Hand-over note: underwater glider for a sensor integrator

I visited an integrator that builds ocean-survey packages for research institutes. They buy the vehicle, fit their own sensors, and send it out alone for months. They want a buoyancy-driven underwater glider: it sinks and rises by changing its own buoyancy, and wings turn that into forward flight. They expect to take 30 a year.

What it has to do:
- Dive to 1000 m, three times a day, for six months without attention.
- Glide at any angle they choose from 15° to 40°, down and up, and steer to waypoints. It will meet weed and fishing line.
- Record depth, temperature and salinity on every dive, in water that the body hasn't stirred.
- Carry 4 kg of their sensors, two at a time, in a space open to the sea. These run on 15 V and talk RS-232. Their technicians change them between missions and must not have to open anything that keeps water out.
- At the surface, hold its satellite and GPS antenna at least 0.5 m clear of calm water. Breaking waves put 150 N·m on the base of whatever carries the antenna.

Handling:
- Ready to dive, no more than 65 kg.
- Rigged, no longer than 3.3 m and no wider than 1.2 m over the wings. Their launch cradle takes a round body of up to 350 mm.
- For freight, the body must fit a crate 2.2 m long inside, with loose parts packed beside it.
- Being set down on deck, sensors fitted, counts as 5 g.
- It must switch on and off on a wet deck with everything closed.

Surroundings: salt water from −2 to 30 °C, and storage on deck at up to 50 °C.

Processes and suppliers are open.

## Design

**What 1000 m and six months ask for**

Sea water at 1000 m presses with 1025 × 9.81 × 1000 = 10.1 MPa. I design for 10.2 MPa (102 bar).

The two lithium packs hold 240 + 60 = 300 Ah at 15 V. Six months allow 300 / 183 = 1.6 Ah a day. Pumping 300 cm³ per dive at 1.5 cm³/s takes 200 s at 3.6 A for both pumps, so three dives use 0.6 Ah. That leaves 1.0 Ah, or about 0.65 W on average, for everything else. Each pump and the solenoid valve therefore has its own switch, and GPS and compass share a converter that runs only for them. The controller stays on, but must sleep between readings: at the full 0.2 A of its 3.3 V rail it would draw 3.3 × 0.2 = 0.66 W, more than all that is left.

**Layout: a dry hull inside a wet body**

| Choice | Taken | Alternative | Why it loses |
|---|---|---|---|
| Body | Pressure hull in a flooded 300 mm fairing | Sealed 300 mm body | Over the hull's 1.11 m it displaces π/4 × 0.3² × 1.11 × 1025 = 80 kg and must weigh as much; the limit is 65 |
| Hull wall | Rings every 48 mm | Plain tube, 7.1 mm wall | Over 470 mm it buckles elastically near 13 MPa, before ovality and yield are counted |
| Buoyancy | Oil pumped to an outside bladder | Screw-driven plunger in the sea | 845 cm³ in a 70 mm stroke needs 12 100 mm² × 10.2 MPa = 123 kN |
| Steering | Battery moved inside the hull | Moving fins | Shafts would need seals at 102 bar, among weed and line |
| Fairing | Rotomoulded HDPE | Glass laminate | Laminate is much denser than water and would need foam; HDPE just floats |

The last choice has a price. HDPE is too weak for the tail, which gets a steel liner and two blocks of foam to float it.

**Keeping 102 bar out**

Two identical battery hulls, a joint ring, a bulkhead, an electronics hull, a nose and an endcap make up the dry space. Apart from its mouth, which the joint ring backs, the battery hull is thinnest in mid-bay: 10.2 × 125.6 / 7.1 = 180 MPa, in 6061-T6 that yields at 240 or more. Face O-rings of 3.53 mm cord lie in 2.7 mm grooves, a squeeze of 23%. The joint ring has radial seals.

**Moving 845 cm³ of oil**

The reservoir is a piston with a rolling diaphragm of 124 mm mean diameter: π/4 × 124² × 70 = 845 cm³. A boost pump feeds a piston pump that works against the sea. Its output is 1.5 cm³/s × 10.2 MPa = 15 W from a 45 W motor. A full stroke takes 9.4 minutes. A solenoid valve and a 0.6 mm restrictor let the oil back.

The glider is neutral at half stroke, so a full bladder lifts 422 cm³. Mast and antenna outside the shoe displace 142 + 38 = 180 cm³, so they can rise fully clear.

**Steering with the battery**

The main pack rides on two 12 mm rods, in a frame that turns about the hull's axis.

- *Pitch* has 120 mm of travel. The carriage weighs about 9.5 kg, so a 50° slope needs 9.5 × 9.81 × sin 50° = 71 N. The motor gives 0.020 N·m × 20 (worm) × 0.35 × 0.9 × 2π / 0.002 m = 396 N. The worm's lead angle of 4.8° locks it, so no brake draws current.
- *Roll* covers ±40°. The pack's centre lies 9.6 mm under the axis and the brass weight's 81.5 mm, so it needs (7.3 × 9.6 + 1.15 × 81.5) × 9.81 × sin 40° / 1000 = 1.0 N·m. The motor's 1 N·m through 18 to 90 teeth gives about 4.5 N·m.
- *Bearings:* a 6002 at the front locates the frame. At the back a pin floats lengthwise in a 6000, because depth and cold shorten the hull.
- *Rods:* at 5 g the carriage puts about 32 N·m on the pair: 32 000 / 339 mm³ = 94 MPa.

**A mast that meets waves**

The glass-epoxy tube, 20 × 14 mm, sees 150 000 / 597 mm³ = 251 MPa of its 400. It is bonded 58 mm deep in a nylon shoe. The tail sleeve takes the moment past the tail's narrow neck into the cone. It is duplex stainless steel, for stiffness, and at 1.2 kg weighs 0.8 more than in aluminium. On paper, 2.4 litres of foam beside the bladder and 3.6 kg of lead in the nose keep the glider neutral and level. The steel is magnetic, but lies 1.36 m behind the compass.

**Clean water for the salinity cell**

The cell stands on a strut. Its guard clears the skin by 38 mm, 1.1 m behind the nose. At 0.25 m/s even a turbulent boundary layer is about 0.37 × 1.1 m × Re^−0.2 = 34 mm thick there at 20 °C, and 38 mm at −2 °C; the cell's mouth stands 48 mm off the skin.

**Pieces at 30 a year**

This volume pays for simple moulds, not for injection or casting tools.

| Pieces | Material | Process | What it asks of the shape |
|---|---|---|---|
| Fairings | HDPE | Rotomoulded, then milled | 1 mm of stock on every fitting face |
| Hatches | HDPE | Thermoformed | Even 3 mm sheet, trimmed square to each edge |
| Hull sections, endcap | 6061-T6 | Turned, then drilled or milled, hard anodised | Round forms; glands reachable from a face |
| Manifold, shifter plates and brackets | 6061-T6 | Milled | Faces and holes that straight tools reach |
| Wings, shoe, strut, tray, ducts, covers | PA12 | Printed from powder | No tooling; slits and pockets are free |
| Rudder | Phenolic laminate | Milled | Straight rulings |
| Roll gear, worm wheel | Brass, phosphor bronze | Turned, hobbed | Open tooth ends |
| Reservoir piston | Acetal | Turned | Room to swell when warm |
| Tail sleeve | Duplex stainless steel | Turned, then milled and drilled | Round form; slots cut straight through |
| Sail post; sail guard | Stainless 316; titanium | Turned | Round bodies, cross-drilled |
| Weed wire | Stainless 316 | Bent | One bend radius, 4 mm |
| Cradle, bridge, nose plate | 5052-H32 sheet | Laser cut; the first two folded | One thickness each, 1.5 or 2 mm |

Pumps, valves, bladder, diaphragm, motors, ball screw, bearings, batteries, connectors, mast and antenna are bought.

**Leads past a moving battery**

Ribbon, power cores and antenna coax lie in two printed ducts along the crown. The rolling pack passes 6 mm under them, and 3 mm at the joint ring. The battery's own lead is coiled in the pack's channel for pitch, with loose turns beyond it for roll.

**Assembly and service**

1. Build the oil engine, fix it in the endcap, fill and purge it, then fit the tail board in the open.
2. Join the battery hulls and press the leads into their ducts. Plug ribbon and power cores in at the tail board while the endcap stands clear of the hull, then screw it on.
3. Slide in the shifter on its bulkhead, then fit the electronics and the nose.
4. Add the fairings, the aft one with its rudder already in place, then mast, sail, hatches and wings, and trim in a tank.

Sensors are reached through the upper hatch, by eight screws. They stand on six M5 inserts and plug into two sockets on the wet side of the endcap.

**Check against the brief**

- *1000 m:* to be tested. Walls are at 180 MPa; ports and the lands beside glands are estimated at up to 230, against 240. That margin is thin, so every hull is proof-tested at 102 bar before it is fitted out. Before release, ports and lands have to be worked out closely, and thickened if they come out higher; so has the ringed hull's buckling, with its ovality.
- *Six months, three dives a day:* to be tested. It holds at 300 cm³ a dive, if all else, payload included, averages 0.65 W. Full strokes would use 1.7 Ah a day for pumping alone and miss it. Still to be worked out are the packs' charge at −2 °C, and whether 300 cm³ do where warm water lies over cold. If not, it needs larger packs.
- *15° to 40° of glide:* to be tested; estimated at up to 50° both ways.
- *Steering, weed and line:* to be tested; about 20° of bank at full roll. No steering part moves in the sea, but the salinity cell's upright strut alone would catch weed or line. A 2 mm wire therefore slopes at 30° from the skin up to the guard's tip, to lead them over it. It lies 7 mm beside the cell's axis, to keep its wake off the 4 mm mouth. Before release a tow through weed and line, with and without the wire, has to show whether it does, whether its wake reaches the cell, and whether wings and rudder, swept back by only 14° and 13°, shed them too.
- *Depth, temperature, salinity:* sensors fitted; flow past the cell to be tested.
- *4 kg payload, two sensors, 15 V, RS-232, dry hull left shut:* met, but for the 15 V. The tail board's 4.1 A feed only pumps and valve (3 + 0.6 + 0.5), so the sockets need a fused switch of their own, for a current to be asked of the buyer. A sensor heavy in water brings its own foam.
- *Antenna 0.5 m clear:* to be tested. At an estimated 50° nose down, the 885 mm of mast outside the shoe hold the antenna's foot 0.68 m above the shoe.
- *150 N·m from waves:* to be tested. The mast holds a single wave on paper, at 251 of 400 MPa. Repeated waves on the soaked tube aren't worked out yet, and may call for a thicker one. Round an aluminium sleeve, small spots of HDPE at the tail's slots are estimated at 25 to 45 MPa and may yield, as HDPE does at about 25. The sleeve is therefore duplex stainless steel, nearly three times as stiff. If these spots only follow the sleeve's flexing, they see at most 45 × 69 / 200 = 16 MPa. Before release a tail must be loaded with 150 N·m to show it.
- *65 kg:* met, 57 kg with oil and cables, and 61 with 4 kg of sensors. Foam to carry their whole weight would add 4 × 0.40 / (1.025 − 0.40) = 2.6 kg, 64 in all.
- *3.3 m, 1.2 m, 350 mm:* met, at 2.96 m, 1.0 m and 300 mm.
- *2.2 m crate:* met. The body is 1.94 m once mast and rudder are off. That takes two bolts, and two leads unplugged under the upper hatch.
- *5 g on deck:* to be tested. The tray's shelf sees 200 N × 44 mm / 1830 mm³ = 5 MPa, the rods 94 MPa. The glider's own 64 × 5 × 9.81 = 3.1 kN isn't covered: the rudder reaches 82 mm below the body and meets a flat deck first, so it needs a sum or a stand.
- *Switching with all closed:* to be tested. A magnet held to the nose has to work reed sensors through fairing and hull.
- *−2 to 30 °C, storage at 50 °C:* to be tested. At 50 °C the acetal piston has grown 128 × 0.000087 × 30 = 0.33 mm more than its bore, of 0.4 mm play. Against salt water the hull is anodised and has a zinc anode, whose life must be worked out.
- *30 a year:* met by processes without heavy tooling.

The trim ballast is lead, because steel would disturb the compass and zinc would waste away. It is a restricted substance: before the first sale in a country it must be settled whether the glider may carry it there, and it must be declared where the law asks for that.

design.py (build123d, millimetres) builds the pieces and their assembly, and ends with product, the parts list, where each made piece names the folder of its shop programs. Its other words: bodies: what moves as one, the first standing still; joins: how the copies of a body hold; joints: a tree, each at 0 in the pose drawn; stops: copies that meet at the end of a range; couples: gears, screws, belts and cables; springs: their two ends; cables: drawn only; order: each copy with the way it comes from, and how far; show: about six seconds of the product at work; slings: cloth or cord fast to two bodies; yearly: how many are made in a year; spec: the ratings, loads, sizes and flows of such a product; drives: what moves each axis; tools: tool points with their payload; balances: it walks, flies, swims or balances; unit: two parts of one bought reducer or screw. Part 1 of 4:

FILE: design.py
"""A buoyancy-driven underwater glider for 1000 m.

X runs along the hull toward the nose, from the seam of the fairings. Pieces that lie round the
hull's axis have that seam as their origin; angles round the axis count from the top toward +Y.
"""
import functools
from collections import namedtuple
from math import acos, asin, atan, cos, degrees, hypot, pi, radians, sin, sqrt, tan

from build123d import *


# ---------------------------------------------------------------- shop standards
FORE, AFT, UP, DOWN, PORT, STARBOARD = (1, 0, 0), (-1, 0, 0), (0, 0, 1), (0, 0, -1), (0, 1, 0), (0, -1, 0)
PITCH = {2: 0.4, 2.5: 0.45, 3: 0.5, 4: 0.7, 5: 0.8, 6: 1, 8: 1.25, 10: 1.5, 12: 1.75}
CLEARANCE = {2: 2.4, 2.5: 2.9, 3: 3.4, 4: 4.5, 5: 5.5, 6: 6.6}
COUNTERBORE = {2: 4.5, 3: 6.5, 4: 8, 5: 10}
SINK = 2.24  # ISO 10642 head across, in diameters
EDGE = 0.5  # lead-in chamfer of bores, spigots and seats
SEAL_CORD, GLAND_W, GLAND_DEEP = 3.53, 4.8, 2.7  # AS568 200 series, 23% squeeze

# kind: "drill", "ream", "flat" (flat-bottomed) or "tap"; sink: countersink across; thread: tapped depth
Drilling = namedtuple("Drilling", "at along d depth kind sink thread pitch", defaults=("drill", 0, 0, 0))


def clearance(at, along, size, depth, sunk=False):
    return Drilling(Vector(at), Vector(along), CLEARANCE[size], depth, sink=sunk * SINK * size)


def tapped(at, along, size, depth, through=False, pitch=None):
    pitch = pitch or PITCH[size]
    return Drilling(Vector(at), Vector(along), size, depth + (0 if through else 3 * pitch), "tap", thread=depth, pitch=pitch)


def bored(at, along, d, depth, kind="drill", sink=0):
    return Drilling(Vector(at), Vector(along), d, depth, kind, sink)


def facing(at, way):
    """The place at a point whose Z points the given way."""
    return Plane(Vector(at), z_dir=Vector(way)).location


def drill(holes, lead=1.5):
    """Cuts the holes out of the part being built; each starts a little above its mouth, which may be curved."""
    cutters = []
    for h in holes:
        r, core = h.d / 2, (h.d - h.pitch) / 2
        mouth = [(h.sink / 2 + lead / 2, -lead / 2), (r, h.sink / 2 - r)] if h.sink else [(r, -lead * (h.kind != "flat"))]
        floor = [(r, h.thread), (core, h.thread), (core, h.depth)] if 0 < h.thread < h.depth else [(r, h.depth)]
        rim = Wire.make_polygon([(a, 0, b) for a, b in [(0, mouth[0][1]), *mouth, *floor, (0, h.depth)]])
        cutters.append(Solid.revolve(Face(rim), 360, Axis.Z).moved(facing(h.at, h.along)))
    for cutter in cutters:
        add(cutter, mode=Mode.SUBTRACT)


def radial(angle):
    return Vector(0, sin(radians(angle)), cos(radians(angle)))


def around(x, r, angle):
    return Vector(x, 0, 0) + radial(angle) * r


def angles(count, first=0):
    return [first + 360 * k / count for k in range(count)]


def half_section(points):
    """The closed outline through (x, r) points. A third number is the radius of the arc that ends there, + for a left turn."""
    with BuildSketch() as sketch:
        with BuildLine():
            for a, b in zip(points, [*points[1:], points[0]]):
                if len(b) == 3:
                    RadiusArc(a[:2], b[:2], -b[2])
                elif a[:2] != b:
                    Line(a[:2], b)
        make_face()
    return sketch.sketch


def backward(points):
    return [points[-1][:2], *((*a[:2], *(-arc for arc in b[2:])) for a, b in zip(points[-2::-1], points[::-1]))]


def lathed(outside, inside=None):
    """The half section of a round piece from its outside and its bore, both rising along X."""
    return half_section([*outside, *backward(inside or [(outside[0][0], 0), (outside[-1][0], 0)])])


def turned(outside, inside=None):
    with BuildPart() as part:
        revolve(lathed(outside, inside), Axis.X)
    return part.part


def across(x):
    """The sketch plane across the hull at x: its axes are Y and Z."""
    return Plane.YZ.offset(x)


# ---------------------------------------------------------------- fairings
BODY_R, SKIN = 150, 5.5  # wall of the fairings
SEAT_STOCK = 1  # a moulding's wall and shrinkage scatter, so every face of it that fits is milled by this much
SEAT_WALL = SKIN - SEAT_STOCK
SEAM = 3  # groove between the fairings
FORE_BAND, FORE_ARCS = 75, [*((4812 - k, (k + 1) / 2) for k in range(25)), (450, 22.5)]  # straight band; radius and end slope of each arc of the ogive
AFT_BAND, AFT_ARC, TAIL_BLEND = -75, 1370, 30
TAIL_R, TAIL_END = 33, -747
SPIGOT_R, SPIGOT_END = BODY_R - SEAT_WALL - 0.25, -45
SPIGOT_BORE, FRONT_SEAT_END, TAIL_SEAT_END = SPIGOT_R + 2 * SEAT_STOCK - SKIN, -99.5, -626
FAIRING_ROWS, FAIRING_ANGLES = (-27, -91), angles(8, 22.5)
DRAIN_X, DRAIN_D = 1140, 12  # floods and drains the fairing; under the nose
SAIL_X, SAIL_SLOT = -72, 18
HATCH_FRONT, HATCH_BACK = -144, -577
HATCH_ANGLE, HATCH_FLARE = 56, 8  # the side edges lie at this angle, a little wider in front and narrower behind
HATCH_CORNER, HATCH_T, HATCH_GAP, HATCH_RAMP = 35, 3, 0.5, 3.6
HATCH_SCREWS = [(-153, 35), (-203, 55), (-345, 52), (-490, 46)]  # x and angle, on each side
WINDOW_SIDE, WINDOW_CORNER = [(-165, 106), (-375, 77), (-552, 29)], 24  # the opening under a hatch
WING_ROOT, WING_TIP = (-26, -248, BODY_R), (-116, -242, 500)  # leading edge, trailing edge, station
WING_THICK, TRAILING_EDGE = 0.07, 1.2
WING_BLEND = [(-14, 6), (3, 6), (5.5, 2.4), (9, 0.6), (14, 0)]  # height over the flange, and swell of the section
FLANGE_X, FLANGE_H, FLANGE_T = (-253, -21), 56, 6
WING_SCREWS, WING_SCREW_Z, WING_NUT = (-60, -145, -230), 20, (6, 4.4, 11, 1)  # the nuts' shank and flange, across and long
RUDDER_ROOT, RUDDER_TIP = (-622, -702, TAIL_R + 3), (-667, -729, 232)
RUDDER_T, RUDDER_TANG, RUDDER_BOLTS, ROPE_NOTCH = 9, (-712, -622), (-638, -683), 4
AXIS_Z = RUDDER_TIP[2]
MAST_D, MAST_BORE, MAST_END, MAST_SOCKET = 20, 14, -1660, 58
ANTENNA_D, ANTENNA_L = 22, 100
LEDGE_DEEP, LINER_GAP = HATCH_T + SKIN, 0.2  # from the skin to the inside of a hatch's ledge; play of what lies against the fairing's inside
SLEEVE_R, SLEEVE_BORE = TAIL_R - SEAT_WALL - LINER_GAP, 24
SLEEVE_SCREWS = [(-564, angle) for angle in (25, -25, 155, -155)]  # x and angle; they lie in the ledges, under the hatches
TRAY_SCREWS = [*((-412, angle) for angle in (50, -50, 130, -130)), (-465, 133), (-465, -133)]  # the same
SHOE_END, SHOE_NOSE, SHOE_R = -775, -629, SLEEVE_BORE - 0.25
STRUT_X, STRUT_T, STRUT_TOP = (-122, -38), 22, 212
GUARD_Z, GUARD_D, GUARD_BORE, GUARD_X = 200, 24, 18, (-40, 84)
GUARD_HOLES, GUARD_HOLE_D = (-18, 7, 32), 8
STRUT_SCREW_Z, POST_D, POST_TOP = 181, 16, 188
WEED_D, WEED_Y, WEED_BEND = 2, 7, 4  # the wire lies beside the cell's axis, so that its wake passes the cell's mouth
WEED_WAY = [(79, 207), (79, 218), (193, 152), (193, 144.5)]  # x and z of its ends and corners, from the guard to the skin


def fore_line(depth=0.0):
    """The forward ogive, from the end of its straight band to the tip, at a depth under the skin."""
    x, r, slope, points = FORE_BAND, BODY_R - depth, 0, [(FORE_BAND, BODY_R - depth)]
    for radius, end in FORE_ARCS:
        radius, end = radius - depth, radians(end)
        x, r, slope = x + radius * (sin(end) - sin(slope)), r - radius * (cos(slope) - cos(end)), end
        points.append((x, r, -radius))
    tip = r / cos(slope)
    return [*points, (x + tip * (1 - sin(slope)), 0, -tip)]


def on_skin(x, angle):
    """A point of the aft fairing's outside, and its normal."""
    slope = asin(max(AFT_BAND - x, 0) / AFT_ARC)
    return around(x, BODY_R - AFT_ARC * (1 - cos(slope)), angle), radial(angle) * cos(slope) - Vector(sin(slope), 0, 0)


TAIL_SLOPE = acos(1 - (BODY_R - TAIL_R) / (AFT_ARC + TAIL_BLEND))
NECK_X = AFT_BAND - (AFT_ARC + TAIL_BLEND) * sin(TAIL_SLOPE)  # where the tail tube begins to flare


def aft_radius(x, depth):
    """Of the aft ogive, at a depth under the skin."""
    return BODY_R - AFT_ARC + sqrt((AFT_ARC - depth) ** 2 - (AFT_BAND - x) ** 2)


def aft_station(r, depth):
    return AFT_BAND - sqrt((AFT_ARC - depth) ** 2 - (r - BODY_R + AFT_ARC) ** 2)


def blend_end(depth):
    x = AFT_BAND - (AFT_ARC - depth) * sin(TAIL_SLOPE)
    return x, aft_radius(x, depth), TAIL_BLEND + depth


@functools.cache
def aft_body(depth=0.0, past=0):
    """Tail tube, blend, ogive, the seat of the aft row of screws and the straight band, at a depth under the skin."""
    seat, big = radians(1), AFT_ARC - depth
    return turned([(TAIL_END - past, TAIL_R - depth), (NECK_X, TAIL_R - depth), blend_end(depth), (AFT_BAND - big * sin(seat), BODY_R - AFT_ARC + big * cos(seat), -big),
                   (AFT_BAND, BODY_R - depth), (past - SEAM / 2, BODY_R - depth)])


def hatch_edge(grow=0.0, back=HATCH_BACK):
    """One side of a hatch, seen square to that side's edge, which lies near Y = 0."""
    with BuildSketch() as plan:
        Polygon((back, -2 * BODY_R), (HATCH_FRONT, -2 * BODY_R), (HATCH_FRONT, HATCH_FLARE), (back, -HATCH_FLARE), align=None)
        fillet(plan.vertices().group_by(Axis.Y)[-1] + plan.vertices().group_by(Axis.Y)[-2], HATCH_CORNER)
        if grow:
            offset(amount=grow)
    return plan.sketch


def hatch_wedge(grow=0.0, back=HATCH_BACK):
    """All that lies within the upper hatch's edges."""
    port = Solid.extrude(hatch_edge(grow, back).face().moved(Pos(0, 0, -BODY_R)), (0, 0, 3 * BODY_R)).rotate(Axis.X, -HATCH_ANGLE)
    return port & port.mirror(Plane.XZ)


def recessed(depth):
    """The aft fairing's body at a depth under its skin, with both hatch recesses."""
    recess = (hatch_wedge(HATCH_GAP + HATCH_RAMP + 0.48 * depth, HATCH_BACK + depth / 5) - aft_body(HATCH_T + depth, 3)).solid()
    recess = recess.chamfer(HATCH_RAMP, None, recess.faces().filter_by(GeomType.REVOLUTION)[0].edges())
    return aft_body(depth, 2 * bool(depth)) - recess - recess.rotate(Axis.X, 180)


def hatch_window():
    with BuildSketch() as plan:
        with BuildLine():
            side = ThreePointArc(*WINDOW_SIDE)
            other = ThreePointArc(*[(x, -y) for x, y in WINDOW_SIDE])
            Line(side @ 0, other @ 0)
            Line(side @ 1, other @ 1)
        make_face()
        fillet(plan.vertices(), WINDOW_CORNER)
    return plan.sketch


def fore_outside(stock=0):
    return turned([(SPIGOT_END, SPIGOT_R + stock), (-SEAM / 2, SPIGOT_R + stock), (-SEAM / 2, SPIGOT_R + SEAT_STOCK), (SEAM, BODY_R), *fore_line()])


def wing_screw_seats(side):
    return [on_skin(x, side * (90 + up * degrees(asin(WING_SCREW_Z / BODY_R)))) for x in WING_SCREWS for up in (1, -1)]


HATCH_SEATS = [on_skin(x, side * angle) for x, angle in HATCH_SCREWS for side in (1, -1)]
LOWER_HATCH_SEATS = [on_skin(x, 180 + side * angle) for x, angle in HATCH_SCREWS for side in (1, -1)]
FAIRING_SEATS = [(on_skin(x, angle)[0], radial(angle)) for x in FAIRING_ROWS for angle in FAIRING_ANGLES]
LEDGE_SUNK = 0.3  # heads that lie under a hatch
SLEEVE_SEATS, TRAY_SEATS = [[(p - n * HATCH_T, n) for p, n in (on_skin(*at) for at in places)] for places in (SLEEVE_SCREWS, TRAY_SCREWS)]
FORE_FAIRING_HOLES = [*(clearance(around(FAIRING_ROWS[0], SPIGOT_R, a), -radial(a), 5, SKIN + 2) for a in FAIRING_ANGLES),
                      bored((DRAIN_X, 0, -33), UP, DRAIN_D, 14), bored((WEED_WAY[-1][0], WEED_Y, BODY_R), DOWN, WEED_D + 1, SKIN + 3)]
AFT_FAIRING_HOLES = [*(clearance(p, -n, 5, SKIN + 2, sunk=True) for p, n in FAIRING_SEATS),
                     *(bored(p - n * HATCH_T, -n, 5, SKIN + 2) for p, n in HATCH_SEATS + LOWER_HATCH_SEATS),
                     *(bored(p, -n, CLEARANCE[5], SKIN + 2, sink=5 * SINK + 2 * LEDGE_SUNK) for p, n in SLEEVE_SEATS + TRAY_SEATS),
                     *(bored(p, -n, WING_NUT[0], SKIN + 2) for side in (1, -1) for p, n in wing_screw_seats(side)),
                     *(clearance((x, -TAIL_R, 0), PORT, 5, SKIN + 2, sunk=True) for x in RUDDER_BOLTS)]
HATCH_HOLES = [clearance(p, -n, 4, HATCH_T + 2, sunk=True) for p, n in HATCH_SEATS]


def sail_slot():
    with BuildSketch() as slot:
        SlotCenterPoint((0, 0), (SAIL_X, 0), SAIL_SLOT)
    return slot.sketch


def rudder_slot():
    with BuildSketch() as slot:
        with Locations((sum(RUDDER_TANG) / 2, 0)):
            RectangleRounded(RUDDER_TANG[1] - RUDDER_TANG[0] + 4.4, RUDDER_T + 0.6, 3.2)
    return slot.sketch


def make_forward_fairing():
    room = [(SPIGOT_END, 0), (SPIGOT_END, SPIGOT_BORE), (1.7, SPIGOT_BORE), (SEAM + 2, BODY_R - SKIN)]
    with BuildPart() as part:
        add(fore_outside())
        revolve(half_section([*room, *fore_line(SKIN)]), Axis.X, mode=Mode.SUBTRACT)
        drill(FORE_FAIRING_HOLES)
    return part.part


def make_aft_fairing():
    with BuildPart() as part:
        add(recessed(0))
        add(recessed(SKIN), mode=Mode.SUBTRACT)
        add(ring(0, BODY_R - SEAT_WALL, FRONT_SEAT_END, 0), mode=Mode.SUBTRACT)
        add(ring(0, TAIL_R - SEAT_WALL, TAIL_END, TAIL_SEAT_END), mode=Mode.SUBTRACT)
        extrude(hatch_window(), BODY_R + 1, both=True, mode=Mode.SUBTRACT)
        extrude(sail_slot(), BODY_R + 1, dir=UP, mode=Mode.SUBTRACT)
        extrude(rudder_slot(), BODY_R, both=True, mode=Mode.SUBTRACT)
        drill(AFT_FAIRING_HOLES)
    return part.part


def make_hatch():
    with BuildPart() as part:
        add(hatch_wedge())
        add(aft_body(), mode=Mode.INTERSECT)
        add(aft_body(HATCH_T, 1), mode=Mode.SUBTRACT)
        drill(HATCH_HOLES)
    return part.part


# The sleeve lines the slit tail tube and flares into the cone, where it bears on the wall and on both ledges. It takes the mast's moment, and the pull on the rudder, past the neck.
# A wave's 150 N m stress it to 190 MPa at most, and the fairing round it to 4 to 6 MPa on average.
# It is duplex stainless steel for its stiffness, which spares the HDPE at the slots
SLEEVE_X, SLEEVE_THROAT, SLEEVE_STEP, SLEEVE_WALL, SLEEVE_RIM = (TAIL_END + 2, WINDOW_SIDE[-1][0]), -619, -589, 2.5, 7  # the throat is thick round the slots' ends, and the ears for their threads
CONE_DEEP, RIM_DEEP = SKIN + LINER_GAP, LEDGE_DEEP + LINER_GAP
ROUGH_DEEP, EAR_X, EAR_ROOT, EAR_W = LEDGE_DEEP + 1.7, -567, -568, 58  # the moulding is rough inside along the ledges' edges, so sleeve and tray meet the ledges only with ears and bosses
SLEEVE_NECK = NECK_X + sqrt((TAIL_BLEND + CONE_DEEP) ** 2 - (TAIL_R + TAIL_BLEND - SLEEVE_R) ** 2)
STEP_R = aft_radius(SLEEVE_STEP, CONE_DEEP)
SLEEVE_OUTSIDE = [(SLEEVE_X[0], SLEEVE_R - EDGE), (SLEEVE_X[0] + EDGE, SLEEVE_R), (SLEEVE_NECK, SLEEVE_R), blend_end(CONE_DEEP), (SLEEVE_STEP, STEP_R, CONE_DEEP - AFT_ARC),
                  (aft_station(STEP_R, ROUGH_DEEP), STEP_R), (EAR_X, aft_radius(EAR_X, ROUGH_DEEP)), (EAR_X, aft_radius(EAR_X, RIM_DEEP)), (SLEEVE_X[1], aft_radius(SLEEVE_X[1], RIM_DEEP), RIM_DEEP - AFT_ARC)]
WEB_R = aft_radius(SLEEVE_STEP - 6, CONE_DEEP + SLEEVE_WALL)
SLEEVE_INSIDE = [(SLEEVE_X[0], SLEEVE_BORE + EDGE), (SLEEVE_X[0] + EDGE, SLEEVE_BORE), (SLEEVE_THROAT, SLEEVE_BORE), (SLEEVE_STEP - 6, WEB_R),
                 (aft_station(WEB_R, RIM_DEEP + SLEEVE_RIM), WEB_R), (SLEEVE_X[1], aft_radius(SLEEVE_X[1], RIM_DEEP + SLEEVE_RIM))]
SLEEVE_HOLES = [*(tapped(p - n * CONE_DEEP, -n, 5, SLEEVE_RIM + 0.5, through=True) for p, n in SLEEVE_SEATS), *(clearance((x, -SLEEVE_R, 0), PORT, 5, 2 * SLEEVE_R) for x in RUDDER_BOLTS)]


def make_tail_sleeve():
    with BuildPart() as part:
        revolve(lathed(SLEEVE_OUTSIDE, SLEEVE_INSIDE), Axis.X)
        with Locations(*((EAR_ROOT, side * (EAR_W + BODY_R) / 2, 0) for side in (1, -1))):
            Box(BODY_R, BODY_R, BODY_R, align=(Align.MIN, Align.CENTER, Align.CENTER), mode=Mode.SUBTRACT)
        extrude(rudder_slot(), BODY_R, both=True, mode=Mode.SUBTRACT)
        drill(SLEEVE_HOLES)
    return part.part


# Sensors are clamped on the tray's shelf through the upper hatch. Its wall shields the bladder, and holds the leads of antenna and console aside
TRAY_WALL, SHELF_END, SHELF_Z, TRAY_BOSS, TRAY_INSERT = (-411, -405), -497, (-50, -42), (13, 16), (6, 8)  # bosses and inserts: across and long
PAYLOAD_HOLES = [(x, y) for x in (-425, -455, -485) for y in (25, -25)]
TRAY_WINDOWS, TRAY_WINDOW_D = [(0, 62), (-30, 15), (30, 15), (-45, -20), (45, -20), (-24, -73), (24, -73)], 30  # for water and the sensors' plugs
LEAD_NOTCH, LEAD_NOTCH_D, LEAD_SLITS = (50, 76), 4.4, ((-1, 2.4), (1, 3.2))  # each lead snaps through its slit


def make_payload_tray():
    with BuildPart() as part:
        with BuildSketch(across(TRAY_WALL[0])):
            Circle(BODY_R)
            with Locations(*TRAY_WINDOWS):
                Circle(TRAY_WINDOW_D / 2, mode=Mode.SUBTRACT)
            for side, slit in LEAD_SLITS:
                with Locations((side * LEAD_NOTCH[0], LEAD_NOTCH[1])):
                    Circle(LEAD_NOTCH_D / 2, mode=Mode.SUBTRACT)
                    Rectangle(slit, BODY_R, align=(Align.CENTER, Align.MIN), mode=Mode.SUBTRACT)
        extrude(amount=TRAY_WALL[1] - TRAY_WALL[0])
        with Locations((SHELF_END, 0, SHELF_Z[0])):
            Box(TRAY_WALL[0] - SHELF_END, 2 * BODY_R, SHELF_Z[1] - SHELF_Z[0], align=(Align.MIN, Align.CENTER, Align.MIN))
        add(aft_body(ROUGH_DEEP), mode=Mode.INTERSECT)
        with Locations(*(facing(p, -n) for p, n in TRAY_SEATS)):
            Cylinder(TRAY_BOSS[0] / 2, CONE_DEEP + TRAY_BOSS[1], align=(Align.CENTER, Align.CENTER, Align.MIN))
        add(aft_body(RIM_DEEP), mode=Mode.INTERSECT)
        drill([*(bored(p - n * CONE_DEEP, -n, TRAY_INSERT[0], TRAY_INSERT[1] + 2) for p, n in TRAY_SEATS),
               *(bored((x, y, SHELF_Z[1]), DOWN, TRAY_INSERT[0], TRAY_INSERT[1]) for x, y in PAYLOAD_HOLES)])
    return part.part


# Two blocks of foam on the tray's wall, beside the bladder, float the 1.2 kg that sleeve and fittings weigh in water, and the lead in the nose that levels them.
# They follow the fairing's inside, and are lower at the wall, where they pass between the tray's bosses
FOAM_L, FOAM_STEP, FOAM_Y, FOAM_H = 157, 7, 60, (92, 180)


def make_trim_foam():
    with BuildPart() as part:
        for step, high in zip((0, FOAM_STEP), FOAM_H):
            with Locations((TRAY_WALL[1] + step, FOAM_Y, 0)):
                Box(FOAM_L - step, BODY_R, high, align=(Align.MIN, Align.MIN, Align.CENTER))
        add(aft_body(ROUGH_DEEP), mode=Mode.INTERSECT)
    return part.part


def foil_half(share, thick):
    """Half the thickness of a NACA four-digit section, with a trailing edge that can be made."""
    naca = 0.2969 * sqrt(share) - 0.126 * share - 0.3516 * share**2 + 0.2843 * share**3 - 0.1036 * share**4
    return 5 * (thick - TRAILING_EDGE * 0.3) * naca + share * TRAILING_EDGE / 2


def foil(lead, trail, thick, plane):
    """A symmetric section on a plane whose X is the hull's."""
    upper = [(lead + (trail - lead) * (s := (k / 10) ** 2), foil_half(s, thick)) for k in range(11)]
    with BuildSketch(plane) as section:
        with BuildLine():
            skin = Spline(*upper[:0:-1], *[(x, -t) for x, t in upper])
            Line(skin @ 1, skin @ 0)
        make_face()
    return section.sketch


def make_wing():
    lean = atan((BODY_R - on_skin(WING_ROOT[1], 90)[0].Y) / (WING_ROOT[0] - WING_ROOT[1]))
    sweep_back = (WING_TIP[0] - WING_ROOT[0]) / (WING_TIP[2] - WING_ROOT[2])
    chord = WING_ROOT[0] - WING_ROOT[1]
    sections = [foil(WING_ROOT[0] + sweep_back * max(high, FLANGE_T) + swell / 2, WING_ROOT[1], WING_THICK * chord + 2 * swell,
                     Plane((0, BODY_R + FLANGE_T + high, 0), x_dir=(cos(lean), sin(lean), 0), z_dir=(-sin(lean), cos(lean), 0))) for high, swell in WING_BLEND]
    tip = foil(*WING_TIP[:2], WING_THICK * (WING_TIP[0] - WING_TIP[1]), Plane((0, WING_TIP[2], 0), x_dir=FORE, z_dir=PORT))
    with BuildPart() as part:
        with BuildSketch(Plane.XZ):
            with Locations((sum(FLANGE_X) / 2, 0)):
                RectangleRounded(FLANGE_X[1] - FLANGE_X[0], FLANGE_H, 3)
        extrude(amount=2 * BODY_R, dir=PORT)
        add(aft_body(-FLANGE_T), mode=Mode.INTERSECT)
        loft([*sections, tip], ruled=True)
        add(aft_body(), mode=Mode.SUBTRACT)
        drill([clearance(p + n * FLANGE_T, -n, 4, FLANGE_T + 1, sunk=True) for p, n in wing_screw_seats(1)])
    return part.part


RUDDER_TIP_T = RUDDER_T * (RUDDER_TIP[0] - RUDDER_TIP[1]) / (RUDDER_ROOT[0] - RUDDER_ROOT[1])
ROPE_NOTCHES = [(RUDDER_ROOT[0] - 1, side * (RUDDER_ROOT[2] + ROPE_NOTCH + 2)) for side in (1, -1)]
RUDDER_HOLES = [clearance((x, RUDDER_T / 2, 0), STARBOARD, 5, RUDDER_T) for x in RUDDER_BOLTS]


def make_rudder():
    with BuildPart() as part:
        loft([foil(*RUDDER_ROOT[:2], RUDDER_T, Plane.XY.offset(RUDDER_ROOT[2])), foil(*RUDDER_TIP[:2], RUDDER_TIP_T, Plane.XY.offset(RUDDER_TIP[2]))], ruled=True)
        mirror(about=Plane.XY)
        with Locations((sum(RUDDER_TANG) / 2, 0, 0)):
            Box(RUDDER_TANG[1] - RUDDER_TANG[0], RUDDER_T, 2 * RUDDER_ROOT[2])
        with BuildSketch(Plane.XZ):
            with Locations(*ROPE_NOTCHES):
                Circle(ROPE_NOTCH)
        extrude(amount=RUDDER_T, both=True, mode=Mode.SUBTRACT)
        drill(RUDDER_HOLES)
    return part.part


# The mast stands three diameters deep in the shoe. A wave's 150 N m put 11 MPa on the web beside the console's outlet, and 28 at the socket's mouth, in nylon that bears 45
MAST_FOOT = SHOE_END + MAST_SOCKET
MAST_VENT = bored((MAST_END + 34, 0, -MAST_D / 2), UP, 3, 4)  # drilled by the tube's supplier; lets the air out, so that the mast floods
MAST_PIN_X, MAST_PIN = MAST_FOOT - 10, (4, 45)  # backs the bond; it is set in the same epoxy, and shut in by the tail sleeve
MAST_PIN_HOLE = bored((MAST_PIN_X, 0, SHOE_R), DOWN, MAST_PIN[0] + 0.1, 2 * SHOE_R)


def make_mast():
    # Glass-epoxy tube: a breaking wave's 150 N m come to 250 MPa of its 400
    with BuildPart() as part:
        with BuildSketch(across(MAST_END)):
            Circle(MAST_D / 2)
            Circle(MAST_BORE / 2, mode=Mode.SUBTRACT)
        extrude(amount=MAST_FOOT - MAST_END)
        drill([MAST_VENT, MAST_PIN_HOLE])
    return part.part


def make_antenna():
    tip, spigot = MAST_END - ANTENNA_L, MAST_BORE / 2 - 0.1
    return turned([(tip, ANTENNA_D / 2 - 2), (tip + 2, ANTENNA_D / 2, -2), (MAST_END, ANTENNA_D / 2), (MAST_END, spigot), (MAST_END + 30, spigot)])


# ---------------------------------------------------------------- pressure hull
# Arched bays between inner rings. At 102 bar the walls stay under 180 MPa and the ports and lands under 230, in metal that yields at 240 or more. Lengths and walls
HULL_R, HULL_BORE, RING_R, RING_W = 127, 118.5, 112, 5
HULL_L, HULL_RIM, BAY, BAYS, BAY_ARC = 232, 12, 48, 4, 200
HAUNCH_L, HAUNCH_ARC, ROOT_R = 24, 48, 5  # the wall thickens toward the stiff rim, and the flanges that meet the rim have a round root
MOUTH_R, PILOT_R, PILOT_L = 120.8, RING_R - 0.08, 4  # the mouth takes AS568-271
MOUTH_RELIEF, RELIEF_RAMP = 1, (11.5, 14)  # the mouth is wider where the O-ring passes its screw holes
MAIN_GLAND_R, MAIN_SCREW_R, HULL_ANGLES = 114, 122.3, angles(8, 22.5)  # face gland for AS568-270, in the battery hull's rim
FORE_GLAND_R, RIM_SCREW_R, NOSE_SCREW_R = 91.8, 103, 86.4  # face glands for AS568-263
ENDCAP_FACE, JOINT_W, JOINT_SCREW = -20, 6, 8
JOINT_X = ENDCAP_FACE + HULL_L + JOINT_W / 2
BULKHEAD_X = ENDCAP_FACE + 2 * HULL_L + JOINT_W
BULKHEAD_FACE, BULKHEAD_R, BULKHEAD_NECK, OPENING_R, FLANGE = BULKHEAD_X + 55, 108, 117.5, 76, 6
PLATEAU_X, MOUNT_X, MOUNT_R, MOUNT_SCREW_R = BULKHEAD_FACE + 2, (483, 495), 88, 82
FORE_HULL_R, FORE_HULL_BORE, FORE_RING_R, NOSE_X, NOSE_END, NOSE_FLOOR = 98.5, 91.5, 89.5, 690, 895, 880
RAIL_SCREWS = [(81, 3), (81, -7)]


def ring_spans(first, pitch, count):
    return [(first + k * pitch - RING_W / 2, first + k * pitch + RING_W / 2) for k in range(1, count + 1)]


def bays_between(start, end, rings):
    marks = [start, *(x for ring in rings for x in ring), end]
    return list(zip(marks[::2], marks[1::2]))


def hollowed(spans, ring_r, bore_r):
    return [p for a, b in spans for p in ((a, ring_r), (a, bore_r), (b, bore_r), (b, ring_r))]


def gland(x, r, way, width=GLAND_W, depth=GLAND_DEEP, z=0):
    """Cuts a face groove for an O-ring into the part being built."""
    add(Pos(0, 0, z) * ring(r, r + width, *sorted((x, x + way * depth))), mode=Mode.SUBTRACT)


def ring(inner, outer, start, end):
    return Solid.revolve(Face(Wire.make_polygon([(start, inner), (end, inner), (end, outer), (start, outer)])), 360, Axis.X)


MOUTH_X = HULL_RIM + BAYS * BAY
HULL_BAYS = bays_between(HULL_RIM, MOUTH_X - RING_W, ring_spans(HULL_RIM, BAY, BAYS - 1))
HULL_OUTSIDE = [(0, HULL_R - EDGE), (EDGE, HULL_R), (HULL_RIM, HULL_R), *((HULL_RIM + k * BAY, HULL_R, BAY_ARC) for k in range(1, BAYS + 1)), (HULL_L - EDGE, HULL_R), (HULL_L, HULL_R - EDGE)]
HULL_MOUTH = [(MOUTH_X, RING_R), (MOUTH_X, MOUTH_R), (HULL_L - RELIEF_RAMP[1], MOUTH_R), (HULL_L - RELIEF_RAMP[0], MOUTH_R + MOUTH_RELIEF),
              (HULL_L - EDGE, MOUTH_R + MOUTH_RELIEF), (HULL_L, MOUTH_R + MOUTH_RELIEF + EDGE)]
HULL_HAUNCH = [(HULL_RIM, RING_R), (HULL_RIM + HAUNCH_L, HULL_BORE, -HAUNCH_ARC)]
HULL_INSIDE = [(0, RING_R + EDGE / 2), (EDGE, RING_R), *HULL_HAUNCH, *hollowed(HULL_BAYS, RING_R, HULL_BORE)[2:], *HULL_MOUTH]
HULL_FACE_HOLES = [tapped(around(0, MAIN_SCREW_R, a), FORE, 4, 7.5) for a in HULL_ANGLES]
HULL_MOUTH_HOLES = [clearance(around(HULL_L - JOINT_SCREW, HULL_R, a), -radial(a), 4, HULL_R - MOUTH_R + 1, sunk=True) for a in HULL_ANGLES]


def make_battery_hull():
    with BuildPart() as part:
        revolve(lathed(HULL_OUTSIDE, HULL_INSIDE), Axis.X)
        gland(0, MAIN_GLAND_R, 1)
        drill(HULL_FACE_HOLES + HULL_MOUTH_HOLES)
    return part.part


JOINT_HALF, JOINT_GLAND, JOINT_R = 29, (19, 23.4), MOUTH_R - 0.08
JOINT_SPIGOT = [(JOINT_W / 2 - EDGE, HULL_R), (JOINT_W / 2, HULL_R - EDGE), (JOINT_W / 2, JOINT_R + MOUTH_RELIEF), (JOINT_W / 2 + RELIEF_RAMP[0] - 0.3, JOINT_R + MOUTH_RELIEF),
                (JOINT_W / 2 + RELIEF_RAMP[1] - 0.3, JOINT_R), (JOINT_HALF - 2, JOINT_R), (JOINT_HALF, JOINT_R - 0.8)]
JOINT_BORE = [(15, 109), (20, 114), (JOINT_HALF, 114)]
JOINT_SEATS = [(side * (JOINT_W / 2 + JOINT_SCREW), a) for side in (1, -1) for a in HULL_ANGLES]
JOINT_HOLES = [tapped(around(x, JOINT_R + MOUTH_RELIEF, a), -radial(a), 4, 8) for x, a in JOINT_SEATS]


def both_ways(half):
    return [*((-x, r) for x, r in half[::-1]), *half]


def make_joint_ring():
    with BuildPart() as part:
        revolve(lathed(both_ways(JOINT_SPIGOT), both_ways(JOINT_BORE)), Axis.X)
        for side in (1, -1):
            add(ring(MOUTH_R - GLAND_DEEP, HULL_R, *sorted(side * x for x in JOINT_GLAND)), mode=Mode.SUBTRACT)
        drill(JOINT_HOLES)
    return part.part


BULKHEAD_AFT = [(BULKHEAD_X - PILOT_L, PILOT_R - EDGE), (BULKHEAD_X - PILOT_L + EDGE, PILOT_R), (BULKHEAD_X, PILOT_R), (BULKHEAD_X, HULL_R - EDGE), (BULKHEAD_X + EDGE, HULL_R)]
BULKHEAD_FORE = [(BULKHEAD_X + FLANGE - EDGE, HULL_R), (BULKHEAD_X + FLANGE, HULL_R - EDGE), (BULKHEAD_X + FLANGE, BULKHEAD_NECK + ROOT_R), (BULKHEAD_X + FLANGE + ROOT_R, BULKHEAD_NECK, ROOT_R),
                 (BULKHEAD_X + 16, BULKHEAD_NECK), (BULKHEAD_FACE, BULKHEAD_R),
                 (BULKHEAD_FACE, FORE_RING_R - 0.08), (PLATEAU_X - EDGE, FORE_RING_R - 0.08), (PLATEAU_X, FORE_RING_R - 0.08 - EDGE)]
BULKHEAD_INSIDE = [(BULKHEAD_X - PILOT_L, 109), (BULKHEAD_X + 18, 109), (MOUNT_X[1] - 7.5, 99.5), (MOUNT_X[1] - 3, 92.5, -8), (MOUNT_X[1] - 3, MOUNT_R + EDGE), (MOUNT_X[1] - 3 + EDGE, MOUNT_R),
                   (MOUNT_X[1], MOUNT_R), (MOUNT_X[1], OPENING_R + 1), (MOUNT_X[1] + 1, OPENING_R), (PLATEAU_X, OPENING_R)]
BULKHEAD_SCREW_HOLES = [clearance(around(BULKHEAD_X + FLANGE, MAIN_SCREW_R, a), AFT, 4, FLANGE) for a in HULL_ANGLES]
BULKHEAD_SPOT_FACES = [bored(around(BULKHEAD_X + FLANGE + ROOT_R, MAIN_SCREW_R, a), AFT, 9, ROOT_R, "flat") for a in HULL_ANGLES]
MOUNT_SCREW_HOLES = [clearance(around(PLATEAU_X, MOUNT_SCREW_R, a), AFT, 4, PLATEAU_X - MOUNT_X[1], sunk=True) for a in angles(4, 45)]
STRAP_HOLE = tapped(around(PLATEAU_X, MOUNT_SCREW_R, 0), AFT, 3, 7)
BULKHEAD_HOLES = [*BULKHEAD_SCREW_HOLES, *MOUNT_SCREW_HOLES, STRAP_HOLE, *(tapped(around(BULKHEAD_FACE, RIM_SCREW_R, a), AFT, 4, 7.2) for a in HULL_ANGLES),
                  *(tapped((PLATEAU_X, side * y, z), AFT, 4, PLATEAU_X - MOUNT_X[1], through=True) for side in (1, -1) for y, z in RAIL_SCREWS)]


def make_bulkhead():
    with BuildPart() as part:
        revolve(lathed(BULKHEAD_AFT + BULKHEAD_FORE, BULKHEAD_INSIDE), Axis.X)
        gland(BULKHEAD_FACE, FORE_GLAND_R, -1)
        drill(BULKHEAD_SPOT_FACES + BULKHEAD_HOLES)
    return part.part


FORE_BAY, FORE_FIRST, FORE_FLANGE, FORE_PILOT_R, FORE_THROAT = 50, BULKHEAD_FACE + 18, NOSE_X - 10, 82, 80
FORE_BAYS = bays_between(BULKHEAD_FACE + 12, FORE_FLANGE, ring_spans(FORE_FIRST, FORE_BAY, 2))
FORE_SCALLOPS = [(FORE_FIRST, FORE_HULL_R), *((FORE_FIRST + k * FORE_BAY, FORE_HULL_R, 240) for k in (1, 2, 3))]
FORE_HULL_OUTSIDE = [(BULKHEAD_FACE, BULKHEAD_R), (BULKHEAD_FACE + FLANGE - EDGE, BULKHEAD_R), (BULKHEAD_FACE + FLANGE, BULKHEAD_R - EDGE), (BULKHEAD_FACE + FLANGE, FORE_HULL_R), *FORE_SCALLOPS,
                     (NOSE_X, FORE_HULL_R), (NOSE_X, FORE_PILOT_R - 0.08), (NOSE_X + 2.5, FORE_PILOT_R - 0.08), (NOSE_X + 3, FORE_PILOT_R - 0.08 - EDGE)]
FORE_HULL_MOUTH, FORE_HULL_THROAT = [(BULKHEAD_FACE, FORE_RING_R + EDGE), (BULKHEAD_FACE + EDGE, FORE_RING_R)], [(FORE_FLANGE, FORE_THROAT), (NOSE_X + 3, FORE_THROAT)]
RIM_HOLES = [clearance(around(BULKHEAD_FACE + FLANGE, RIM_SCREW_R, a), AFT, 4, FLANGE) for a in HULL_ANGLES]
NOSE_SCREW_HOLES = [clearance(around(FORE_FLANGE, NOSE_SCREW_R, a), FORE, 3, NOSE_X - FORE_FLANGE) for a in HULL_ANGLES]


def make_electronics_hull():
    with BuildPart() as part:
        revolve(lathed(FORE_HULL_OUTSIDE, [*FORE_HULL_MOUTH, *hollowed(FORE_BAYS, FORE_RING_R, FORE_HULL_BORE)[:-1], *FORE_HULL_THROAT]), Axis.X)
        drill(RIM_HOLES + NOSE_SCREW_HOLES)
    return part.part


NOSE_OUTSIDE = [(NOSE_X, FORE_HULL_R), (712, 97), (756, 90, 160), (800, 77.5, 160), (842, 61, 160), (NOSE_FLOOR, 44, 160), (NOSE_END, 42)]
NOSE_STEPS = [(702, 716, 91), (716, 730, 88), (730, 744, 85)]  # steps bored out behind the rim: from, to, radius
NOSE_CONE = [(756, FORE_PILOT_R), (800, 70.5), (842, 54), (NOSE_FLOOR, 35), (NOSE_FLOOR, 0)]
NOSE_MOUTH = [(NOSE_X, FORE_PILOT_R + EDGE), (NOSE_X + EDGE, FORE_PILOT_R)]
NOSE_HOLES = [tapped(around(NOSE_X, NOSE_SCREW_R, a), FORE, 3, 7) for a in HULL_ANGLES]
TRANSDUCER_PORT = tapped((NOSE_END, 0, 0), AFT, 16, NOSE_END - NOSE_FLOOR, through=True, pitch=1.5)


def make_nose_hull():
    with BuildPart() as part:
        revolve(lathed(NOSE_OUTSIDE, [*NOSE_MOUTH, *NOSE_CONE, (NOSE_END, 0)]), Axis.X)
        for start, end, r in NOSE_STEPS:
            add(ring(FORE_THROAT, r, start, end), mode=Mode.SUBTRACT)
        gland(NOSE_X, FORE_GLAND_R, 1)
        drill([*NOSE_HOLES, TRANSDUCER_PORT])
    return part.part


ENDCAP_R, ENDCAP_BORE, DECK_X, ENDCAP_BACK, ENDCAP_FLOOR = 117.5, 109, -134, -216, -190
LEDGE_R = 99  # of the manifold's seat
LUG_W, LUG_L, LUG_FILLET = 18, 14, 8.5
LUGS = [(FAIRING_ROWS[0], SPIGOT_BORE - 0.2, HULL_R), (FAIRING_ROWS[1], BODY_R - SEAT_WALL - 0.3, ENDCAP_R + EDGE)]  # x, tip, root
ENDCAP_DOME = [(ENDCAP_BACK, 58), (DECK_X - 2, ENDCAP_R, -100)]
ENDCAP_PILOT = [(ENDCAP_FACE, PILOT_R), (ENDCAP_FACE + PILOT_L - EDGE, PILOT_R), (ENDCAP_FACE + PILOT_L, PILOT_R - EDGE)]
ENDCAP_ROOT = [(ENDCAP_FACE - LUG_L - ROOT_R, ENDCAP_R), (ENDCAP_FACE - LUG_L, ENDCAP_R + ROOT_R, ROOT_R), (ENDCAP_FACE, ENDCAP_R + ROOT_R)]
ENDCAP_INSIDE = [(ENDCAP_FLOOR, 0), (ENDCAP_FLOOR, 77), (DECK_X - 32, LEDGE_R, -90), (DECK_X, LEDGE_R), (DECK_X, ENDCAP_BORE), (ENDCAP_FACE + PILOT_L - EDGE, ENDCAP_BORE), (ENDCAP_FACE + PILOT_L, ENDCAP_BORE + EDGE)]
DECK_SCREW_R, DECK_ANGLES = 103.5, (45, 100, -45, -100)
BLADDER_Z, ANODE_Z = -35, 8
ANTENNA_PORT, CONSOLE_PORT, SENSOR_PORTS, RELIEF_PORT, PRESSURE_PORT = (-18, 40), (18, 40), [(41, 16), (-41, 16)], (42, -15), (-42, -15)
FITTING_PORTS, SOCKET_PORTS = [ANTENNA_PORT, RELIEF_PORT, PRESSURE_PORT], [*SENSOR_PORTS, CONSOLE_PORT]
FITTING_THREAD, FITTING_SEAL, SOCKET_THREAD, SOCKET_SEAL = 8, (9.25, 1.78), 6, (7.95, 1.3)  # both threads of pitch 1; inside the seals they leave lands of 0.6 and 1 mm
SAIL_SEAT, SAIL_BORE, SAIL_SCREW_Y = 124, 12.2, 16  # bore for AS568-012
SAIL_GLAND_R, SAIL_GLAND_W, SAIL_GLAND_DEEP = 7.8, 2.4, 1.35  # face gland for AS568-016, whose inner wall backs the ring against the sea
# A boss outside and a pad inside make up, evenly about the wall, for what the sail's port takes from it
BOSS_R, BOSS_X, BOSS_BLEND = 128, (FAIRING_ROWS[1] + LUG_L / 2, SAIL_X + 24), 40
PAD_Z, PAD_X, PAD_BLEND = 102, (SAIL_X - 22, SAIL_X + 22), 20
ENDCAP_WALL = ENDCAP_FLOOR - ENDCAP_BACK
ENDCAP_SCREW_HOLES = [clearance(around(ENDCAP_FACE - LUG_L, MAIN_SCREW_R, a), FORE, 4, LUG_L, sunk=True) for a in HULL_ANGLES]
ENDCAP_SCREW_WAYS = [bored(around(BOSS_X[0] - LUG_L, MAIN_SCREW_R, a), FORE, 9.2, ENDCAP_FACE - BOSS_X[0]) for a in HULL_ANGLES]  # screw and driver pass through the aft lugs
ENDCAP_AFT_HOLES = [*(tapped((ENDCAP_BACK, *at), FORE, size, ENDCAP_WALL, through=True, pitch=1) for ports, size in ((FITTING_PORTS, FITTING_THREAD), (SOCKET_PORTS, SOCKET_THREAD)) for at in ports),
                    bored((ENDCAP_BACK, 0, BLADDER_Z), FORE, 16.1, ENDCAP_WALL, sink=17), tapped((ENDCAP_BACK, 0, ANODE_Z), FORE, 4, 7.5)]
DECK_HOLES = [tapped(around(DECK_X, DECK_SCREW_R, a), AFT, 4, 8.2) for a in DECK_ANGLES]
SAIL_HOLES = [bored((SAIL_X, 0, SAIL_SEAT), DOWN, SAIL_BORE, SAIL_SEAT - PAD_Z, "ream", SAIL_BORE + 0.8), *(tapped((SAIL_X, side * SAIL_SCREW_Y, SAIL_SEAT), DOWN, 4, 8.2) for side in (1, -1))]
LUG_HOLES = [tapped(around(x, tip, a), -radial(a), 5, deep) for (x, tip, _), deep in zip(LUGS, (10, 12.5)) for a in FAIRING_ANGLES]


def sector(r, half):
    """A slice of a disc, so many degrees to each side of the top."""
    with BuildSketch() as plan:
        Polygon((0, 0), *(tuple(radial(side * half) * 2 * r)[1:] for side in (1, -1)), align=None)
        Circle(r, mode=Mode.INTERSECT)
    return plan.sketch


def lug_ring(tip, root, web=0):
    """Eight lugs on a ring; web: the radius that is left between the two upper ones."""
    with BuildSketch() as star:
        Circle(root)
        if web:
            add(sector(web, FAIRING_ANGLES[0]))
        with PolarLocations(0, len(FAIRING_ANGLES), FAIRING_ANGLES[0]):
            Rectangle(tip + 1, LUG_W, align=(Align.MIN, Align.CENTER))
        fillet([v for v in star.vertices() if hypot(v.X, v.Y) < max(root, web) + 0.01 and abs(v.Y) > 1], LUG_FILLET)
        Circle(tip, mode=Mode.INTERSECT)
    return star.sketch


def sail_boss():
    """Its flanks blend into the wall just short of the two upper screws."""
    with BuildSketch() as plan:
        add(sector(BOSS_R, FAIRING_ANGLES[0]))
        with Locations(*(tuple(radial(side * FAIRING_ANGLES[0]) * (ENDCAP_R + BOSS_BLEND - 0.02))[1:] for side in (1, -1))):
            Circle(BOSS_BLEND, mode=Mode.SUBTRACT)
    return plan.sketch


def sail_pad():
    reach = ENDCAP_BORE - PAD_BLEND + 0.02
    blend = degrees(acos((PAD_Z - PAD_BLEND) / reach))
    with BuildSketch() as plan:
        add(sector(ENDCAP_R - 1, blend))
        with Locations((0, PAD_Z - PAD_BLEND)):
            SlotCenterToCenter(2 * reach * sin(radians(blend)), 2 * PAD_BLEND, mode=Mode.SUBTRACT)
            Rectangle(2 * ENDCAP_R, 2 * ENDCAP_R, align=(Align.CENTER, Align.MAX), mode=Mode.SUBTRACT)
    return plan.sketch


def make_endcap():
    with BuildPart() as part:
        for (x, tip, root), web in zip(LUGS, (0, BOSS_R)):
            extrude(across(x - LUG_L / 2) * lug_ring(tip, root, web), LUG_L, dir=FORE)
        revolve(lathed([*ENDCAP_DOME, *ENDCAP_ROOT, *ENDCAP_PILOT]), Axis.X)
        extrude(across(BOSS_X[0]) * sail_boss(), BOSS_X[1] - BOSS_X[0], dir=FORE)
        with Locations((BOSS_X[1], 0, SAIL_SEAT)):
            Box(BODY_R, 2 * sqrt(BOSS_R**2 - SAIL_SEAT**2) + 2, BODY_R, align=(Align.MAX, Align.CENTER, Align.MIN), mode=Mode.SUBTRACT)
        revolve(lathed(ENDCAP_INSIDE[1:]), Axis.X, mode=Mode.SUBTRACT)
        extrude(across(PAD_X[0]) * sail_pad(), PAD_X[1] - PAD_X[0], dir=FORE)
        add(Pos(SAIL_X, 0, SAIL_SEAT) * make_sleeve(2 * SAIL_GLAND_R, 2 * (SAIL_GLAND_R + SAIL_GLAND_W), -SAIL_GLAND_DEEP, 0), mode=Mode.SUBTRACT)
        drill(ENDCAP_SCREW_HOLES, lead=2)
        drill(ENDCAP_SCREW_WAYS + ENDCAP_AFT_HOLES + DECK_HOLES + SAIL_HOLES + LUG_HOLES)
    return part.part


# ---------------------------------------------------------------- fittings of the hull
ANODE_OUTSIDE = [(-14, 11), (-13, 12), (0, 12)]
ANODE_BORE = clearance((-14, 0, 0), FORE, 4, 14)


def make_anode():
    with BuildPart() as part:
        revolve(lathed(ANODE_OUTSIDE), Axis.X)
        drill([ANODE_BORE])
    return part.part


FITTING_STUD, SOCKET_STUD = [(size, ENDCAP_WALL + 3) for size in (FITTING_THREAD, SOCKET_THREAD)]


def make_port_fitting(seal_bore, cord, body, bore=0, flats=17, stud=FITTING_STUD):
    """A bought fitting with a threaded stem along +X, a hexagon that holds its face seal, and a body of (length, diameter) steps behind."""
    with BuildPart() as part:
        with BuildSketch(across(-6)):
            RegularPolygon(flats / 2, 6, major_radius=False)
        extrude(amount=6)
        x = -6
        for length, d in body:
            add(ring(0, d / 2, x - length, x))
            x -= length
        add(ring(0, stud[0] / 2, 0, stud[1]))
        gland(0, seal_bore / 2, -1, 1.35 * cord, 0.78 * cord)
        if bore:
            add(ring(0, bore / 2, -12, stud[1]), mode=Mode.SUBTRACT)
    return part.part


def make_dummy_plug():
    return turned([(-44, 5), (-40, 9), (-16, 9)], [(-44, 0), (-26, 0), (-26, 5.8), (-16, 5.8)])


def make_transducer():
    with BuildPart() as part:
        revolve(lathed([(NOSE_FLOOR - 2, 8), (NOSE_END, 8), (NOSE_END, 42), (NOSE_END + 7, 42), (NOSE_END + 7, 40), (NOSE_END + 36, 40), (NOSE_END + 40, 36, -4)]), Axis.X)
        gland(NOSE_END, 15, 1, 3.4, 1.95)
    return part.part


BLADDER_R, BLADDER_X = 55, (-340, -300)

def make_bladder():
    # Drawn in its moulded shape, with the steel stem that enters the manifold; when it is empty, a button in its crown shuts the stem
    r, (back, front) = BLADDER_R, BLADDER_X
    skin = [(back - r, 0), (back, r, -r), (front, r), (front + r - 3, 18, -r), (front + r + 5, 14), (ENDCAP_BACK - 6, 14), (ENDCAP_BACK - 6, 17), (ENDCAP_BACK, 17), (ENDCAP_BACK, 8),
            (ENDCAP_FLOOR + 11, 8), (ENDCAP_FLOOR + 11, 4.98), (DECK_X + 10.5, 4.98), (DECK_X + 11, 4.5)]
    with BuildPart() as part:
        revolve(lathed(skin, [(back - r + 2, 0), (back, r - 2, 2 - r), (front, r - 2), (front + r - 2, 2, 2 - r), (DECK_X + 11, 2)]), Axis.X)
        gland(ENDCAP_BACK, 10, -1, 2.7, 1.55)
        add(ring(3.85, 6, DECK_X + 5, DECK_X + 7), mode=Mode.SUBTRACT)
    return part.part


# Two like ducts, bonded to the hulls' rings, hold the leads along the crown for all of the battery's travel. Ribbon, cores and coax are pressed in through slits narrower than they are,
# with their plugs on. At full roll the pack passes 6 mm under the ducts, and 3 mm at the joint ring
DUCT_X, DUCT_W, DUCT_WAY_H, DUCT_LIP, DUCT_BACK = (EDGE, 214), 54, 2.7, 1, 2  # from the middle of the joint ring
DUCT_WAYS = [(0, 27, 12), (18, 5.6, 2), (-18, 5.6, 2)]  # middle, width and slit
DUCT_ROOF = [(DUCT_X[0], JOINT_BORE[0][1]), JOINT_BORE[0], (JOINT_W / 2 + HULL_L - MOUTH_X, RING_R), (DUCT_X[1], RING_R)]
DUCT_BAYS = [(JOINT_W / 2 + HULL_L - end + 1, min(JOINT_W / 2 + HULL_L - start - 1, DUCT_X[1])) for start, end in HULL_BAYS]


def under_roof(by):
    return [(x, r - by) for x, r in DUCT_ROOF]


def make_cable_duct():
    """Webs and lips run its whole length; the back that ties them together lies in the bays, and leaves the height under the rings to the leads."""
    ahead = (Align.MIN, Align.CENTER, Align.MIN)
    with BuildPart() as part:
        revolve(lathed(DUCT_ROOF, under_roof(DUCT_WAY_H + DUCT_LIP)), Axis.X)
        for y, width, slit in DUCT_WAYS:
            add(turned(under_roof(-1), under_roof(DUCT_WAY_H)) & Pos(0, y, 0) * Box(HULL_L, width, HULL_R, align=ahead, mode=Mode.PRIVATE), mode=Mode.SUBTRACT)
            with Locations((0, y, 0)):
                Box(HULL_L, slit, HULL_R, align=ahead, mode=Mode.SUBTRACT)
        add(ring(JOINT_BORE[0][1] - EDGE, HULL_R, 0, JOINT_BORE[0][0] + 1), mode=Mode.SUBTRACT)  # the joint ring slides over it
        for bay in DUCT_BAYS:
            add(ring(RING_R, RING_R + DUCT_BACK, *bay))
        Box(HULL_L, DUCT_W, HULL_R, align=ahead, mode=Mode.INTERSECT)
    return part.part


# ---------------------------------------------------------------- sensor sail and antenna shoe
POST_FOOT, POST_GLAND, POST_FLANGE = SAIL_SEAT - 9, (SAIL_SEAT - 6.3, SAIL_SEAT - 2.7), (21, 6)  # the flange's radius and thickness
POST_STEM = [(POST_FOOT, SAIL_BORE / 2 - 0.5), (POST_FOOT + 1.2, SAIL_BORE / 2 - 0.03), (SAIL_SEAT, SAIL_BORE / 2 - 0.03), (SAIL_SEAT, POST_FLANGE[0])]
POST_NECK = SAIL_SEAT + POST_FLANGE[1]
POST_HEAD = [(POST_NECK - EDGE, POST_FLANGE[0]), (POST_NECK, POST_FLANGE[0] - EDGE), (POST_NECK, POST_D / 2), (POST_TOP - 1, POST_D / 2), (POST_TOP, POST_D / 2 - 1)]
POST_BORE, POST_GLAND_R = 4.5, 4.7
POST_FLANGE_HOLES = [clearance((POST_NECK, side * SAIL_SCREW_Y, 0), AFT, 4, POST_FLANGE[1]) for side in (1, -1)]
# A glass-sealed connector is screwed into the post, where two O-rings seal it, and is tried at pressure with the endcap. The sail plugs onto it, and comes off by one screw
POST_CUP, POST_SEAT, POST_SEAT_Z, SAIL_LEAD_D = 9.5, 8, (166, 176), 2.4  # the cup lets the O-rings past the hole of that screw
POST_INSIDE = [(POST_SEAT_Z[0], POST_SEAT / 2), (POST_SEAT_Z[1], POST_SEAT / 2), (POST_SEAT_Z[1] + 2, POST_CUP / 2), (POST_TOP, POST_CUP / 2)]
POST_THREAD = tapped((POST_SEAT_Z[0], 0, 0), AFT, 6, 9)
PLUG_STUD, PLUG_HEX, PLUG_NOSE, PLUG_GLANDS, PLUG_SEAL = (159, 167), (11, 5), (6.5, 202), (169, 173), (5.5, 1.5)  # the hexagon: across flats and high; the nose: across, and its tip
POST_HOLE = tapped((STRUT_SCREW_Z, -POST_D / 2, 0), PORT, 3, (POST_D - POST_CUP) / 2 + 0.3, through=True)
STRUT_HOLE = clearance((SAIL_X, -STRUT_T / 2, STRUT_SCREW_Z), PORT, 3, 4, sunk=True)
GUARD_SPIGOT, GUARD_SEAT, GUARD_STEP = (GUARD_X[0] - 26, 10), 8, GUARD_X[0] + 10
CELL_BACK, CELL_R, CELL_BORE, CELL_PLUG = GUARD_X[0] - 16, 5, 4, (SAIL_X - 8, 5.8)  # the end and the radius of its moulded plug
STRUT_KEY = (15, SAIL_SLOT - 0.6, 4.5)  # lies in the fairing's slot and keeps the sail in line
GUARD_SOCKET_R, PLUG_POCKET = GUARD_SPIGOT[1] + 0.1, PLUG_HEX[0] + 2.5  # the connector's pocket opens at its full width into the guard's socket
GUARD_OUTSIDE = [(GUARD_SPIGOT[0], GUARD_SPIGOT[1] - EDGE), (GUARD_SPIGOT[0] + EDGE, GUARD_SPIGOT[1]), (GUARD_X[0], GUARD_SPIGOT[1]), (GUARD_X[0], GUARD_D / 2), (GUARD_X[1] - 1, GUARD_D / 2), (GUARD_X[1], GUARD_D / 2 - 1)]
GUARD_CROSS_HOLES = [bored(around(x, GUARD_D / 2, a), -radial(a), GUARD_HOLE_D, 5) for x in GUARD_HOLES for a in angles(4)]


def make_sail_post():
    with BuildPart() as part:
        revolve(lathed(POST_STEM + POST_HEAD, [(POST_FOOT, POST_BORE / 2), (POST_SEAT_Z[0], POST_BORE / 2), *POST_INSIDE]), Axis.X)
        add(ring(POST_GLAND_R, 7, *POST_GLAND), mode=Mode.SUBTRACT)
        drill([POST_THREAD, POST_HOLE, *POST_FLANGE_HOLES])
    return part.part


def make_sail_connector():
    stud, land, neck, nose, top = POST_THREAD.d / 2, POST_SEAT / 2 - 0.02, 2.75, PLUG_NOSE[0] / 2, POST_TOP + PLUG_HEX[1]
    with BuildPart() as part:
        revolve(lathed([(PLUG_STUD[0], stud), (PLUG_STUD[1], stud), (PLUG_STUD[1], land), (POST_SEAT_Z[1], land), (POST_SEAT_Z[1] + 1, neck), (top, neck),
                        (top, nose), (PLUG_NOSE[1] - 1, nose), (PLUG_NOSE[1], nose - 1)]), Axis.X)
        with BuildSketch(across(POST_TOP)):
            RegularPolygon(PLUG_HEX[0] / 2, 6, major_radius=False)
        extrude(amount=PLUG_HEX[1])
        for z in PLUG_GLANDS:
            add(ring(POST_SEAT / 2 - 1.15, POST_SEAT, z - 1, z + 1), mode=Mode.SUBTRACT)
    return part.part


def make_backup_ring():
    with BuildPart() as part:
        Cylinder(SAIL_BORE / 2, 1.2, align=(Align.CENTER, Align.CENTER, Align.MIN))
        Cylinder(POST_GLAND_R, 3, mode=Mode.SUBTRACT)
        Box(SAIL_BORE, 0.3, 3, align=(Align.MIN, Align.CENTER, Align.CENTER), mode=Mode.SUBTRACT)
    return part.part
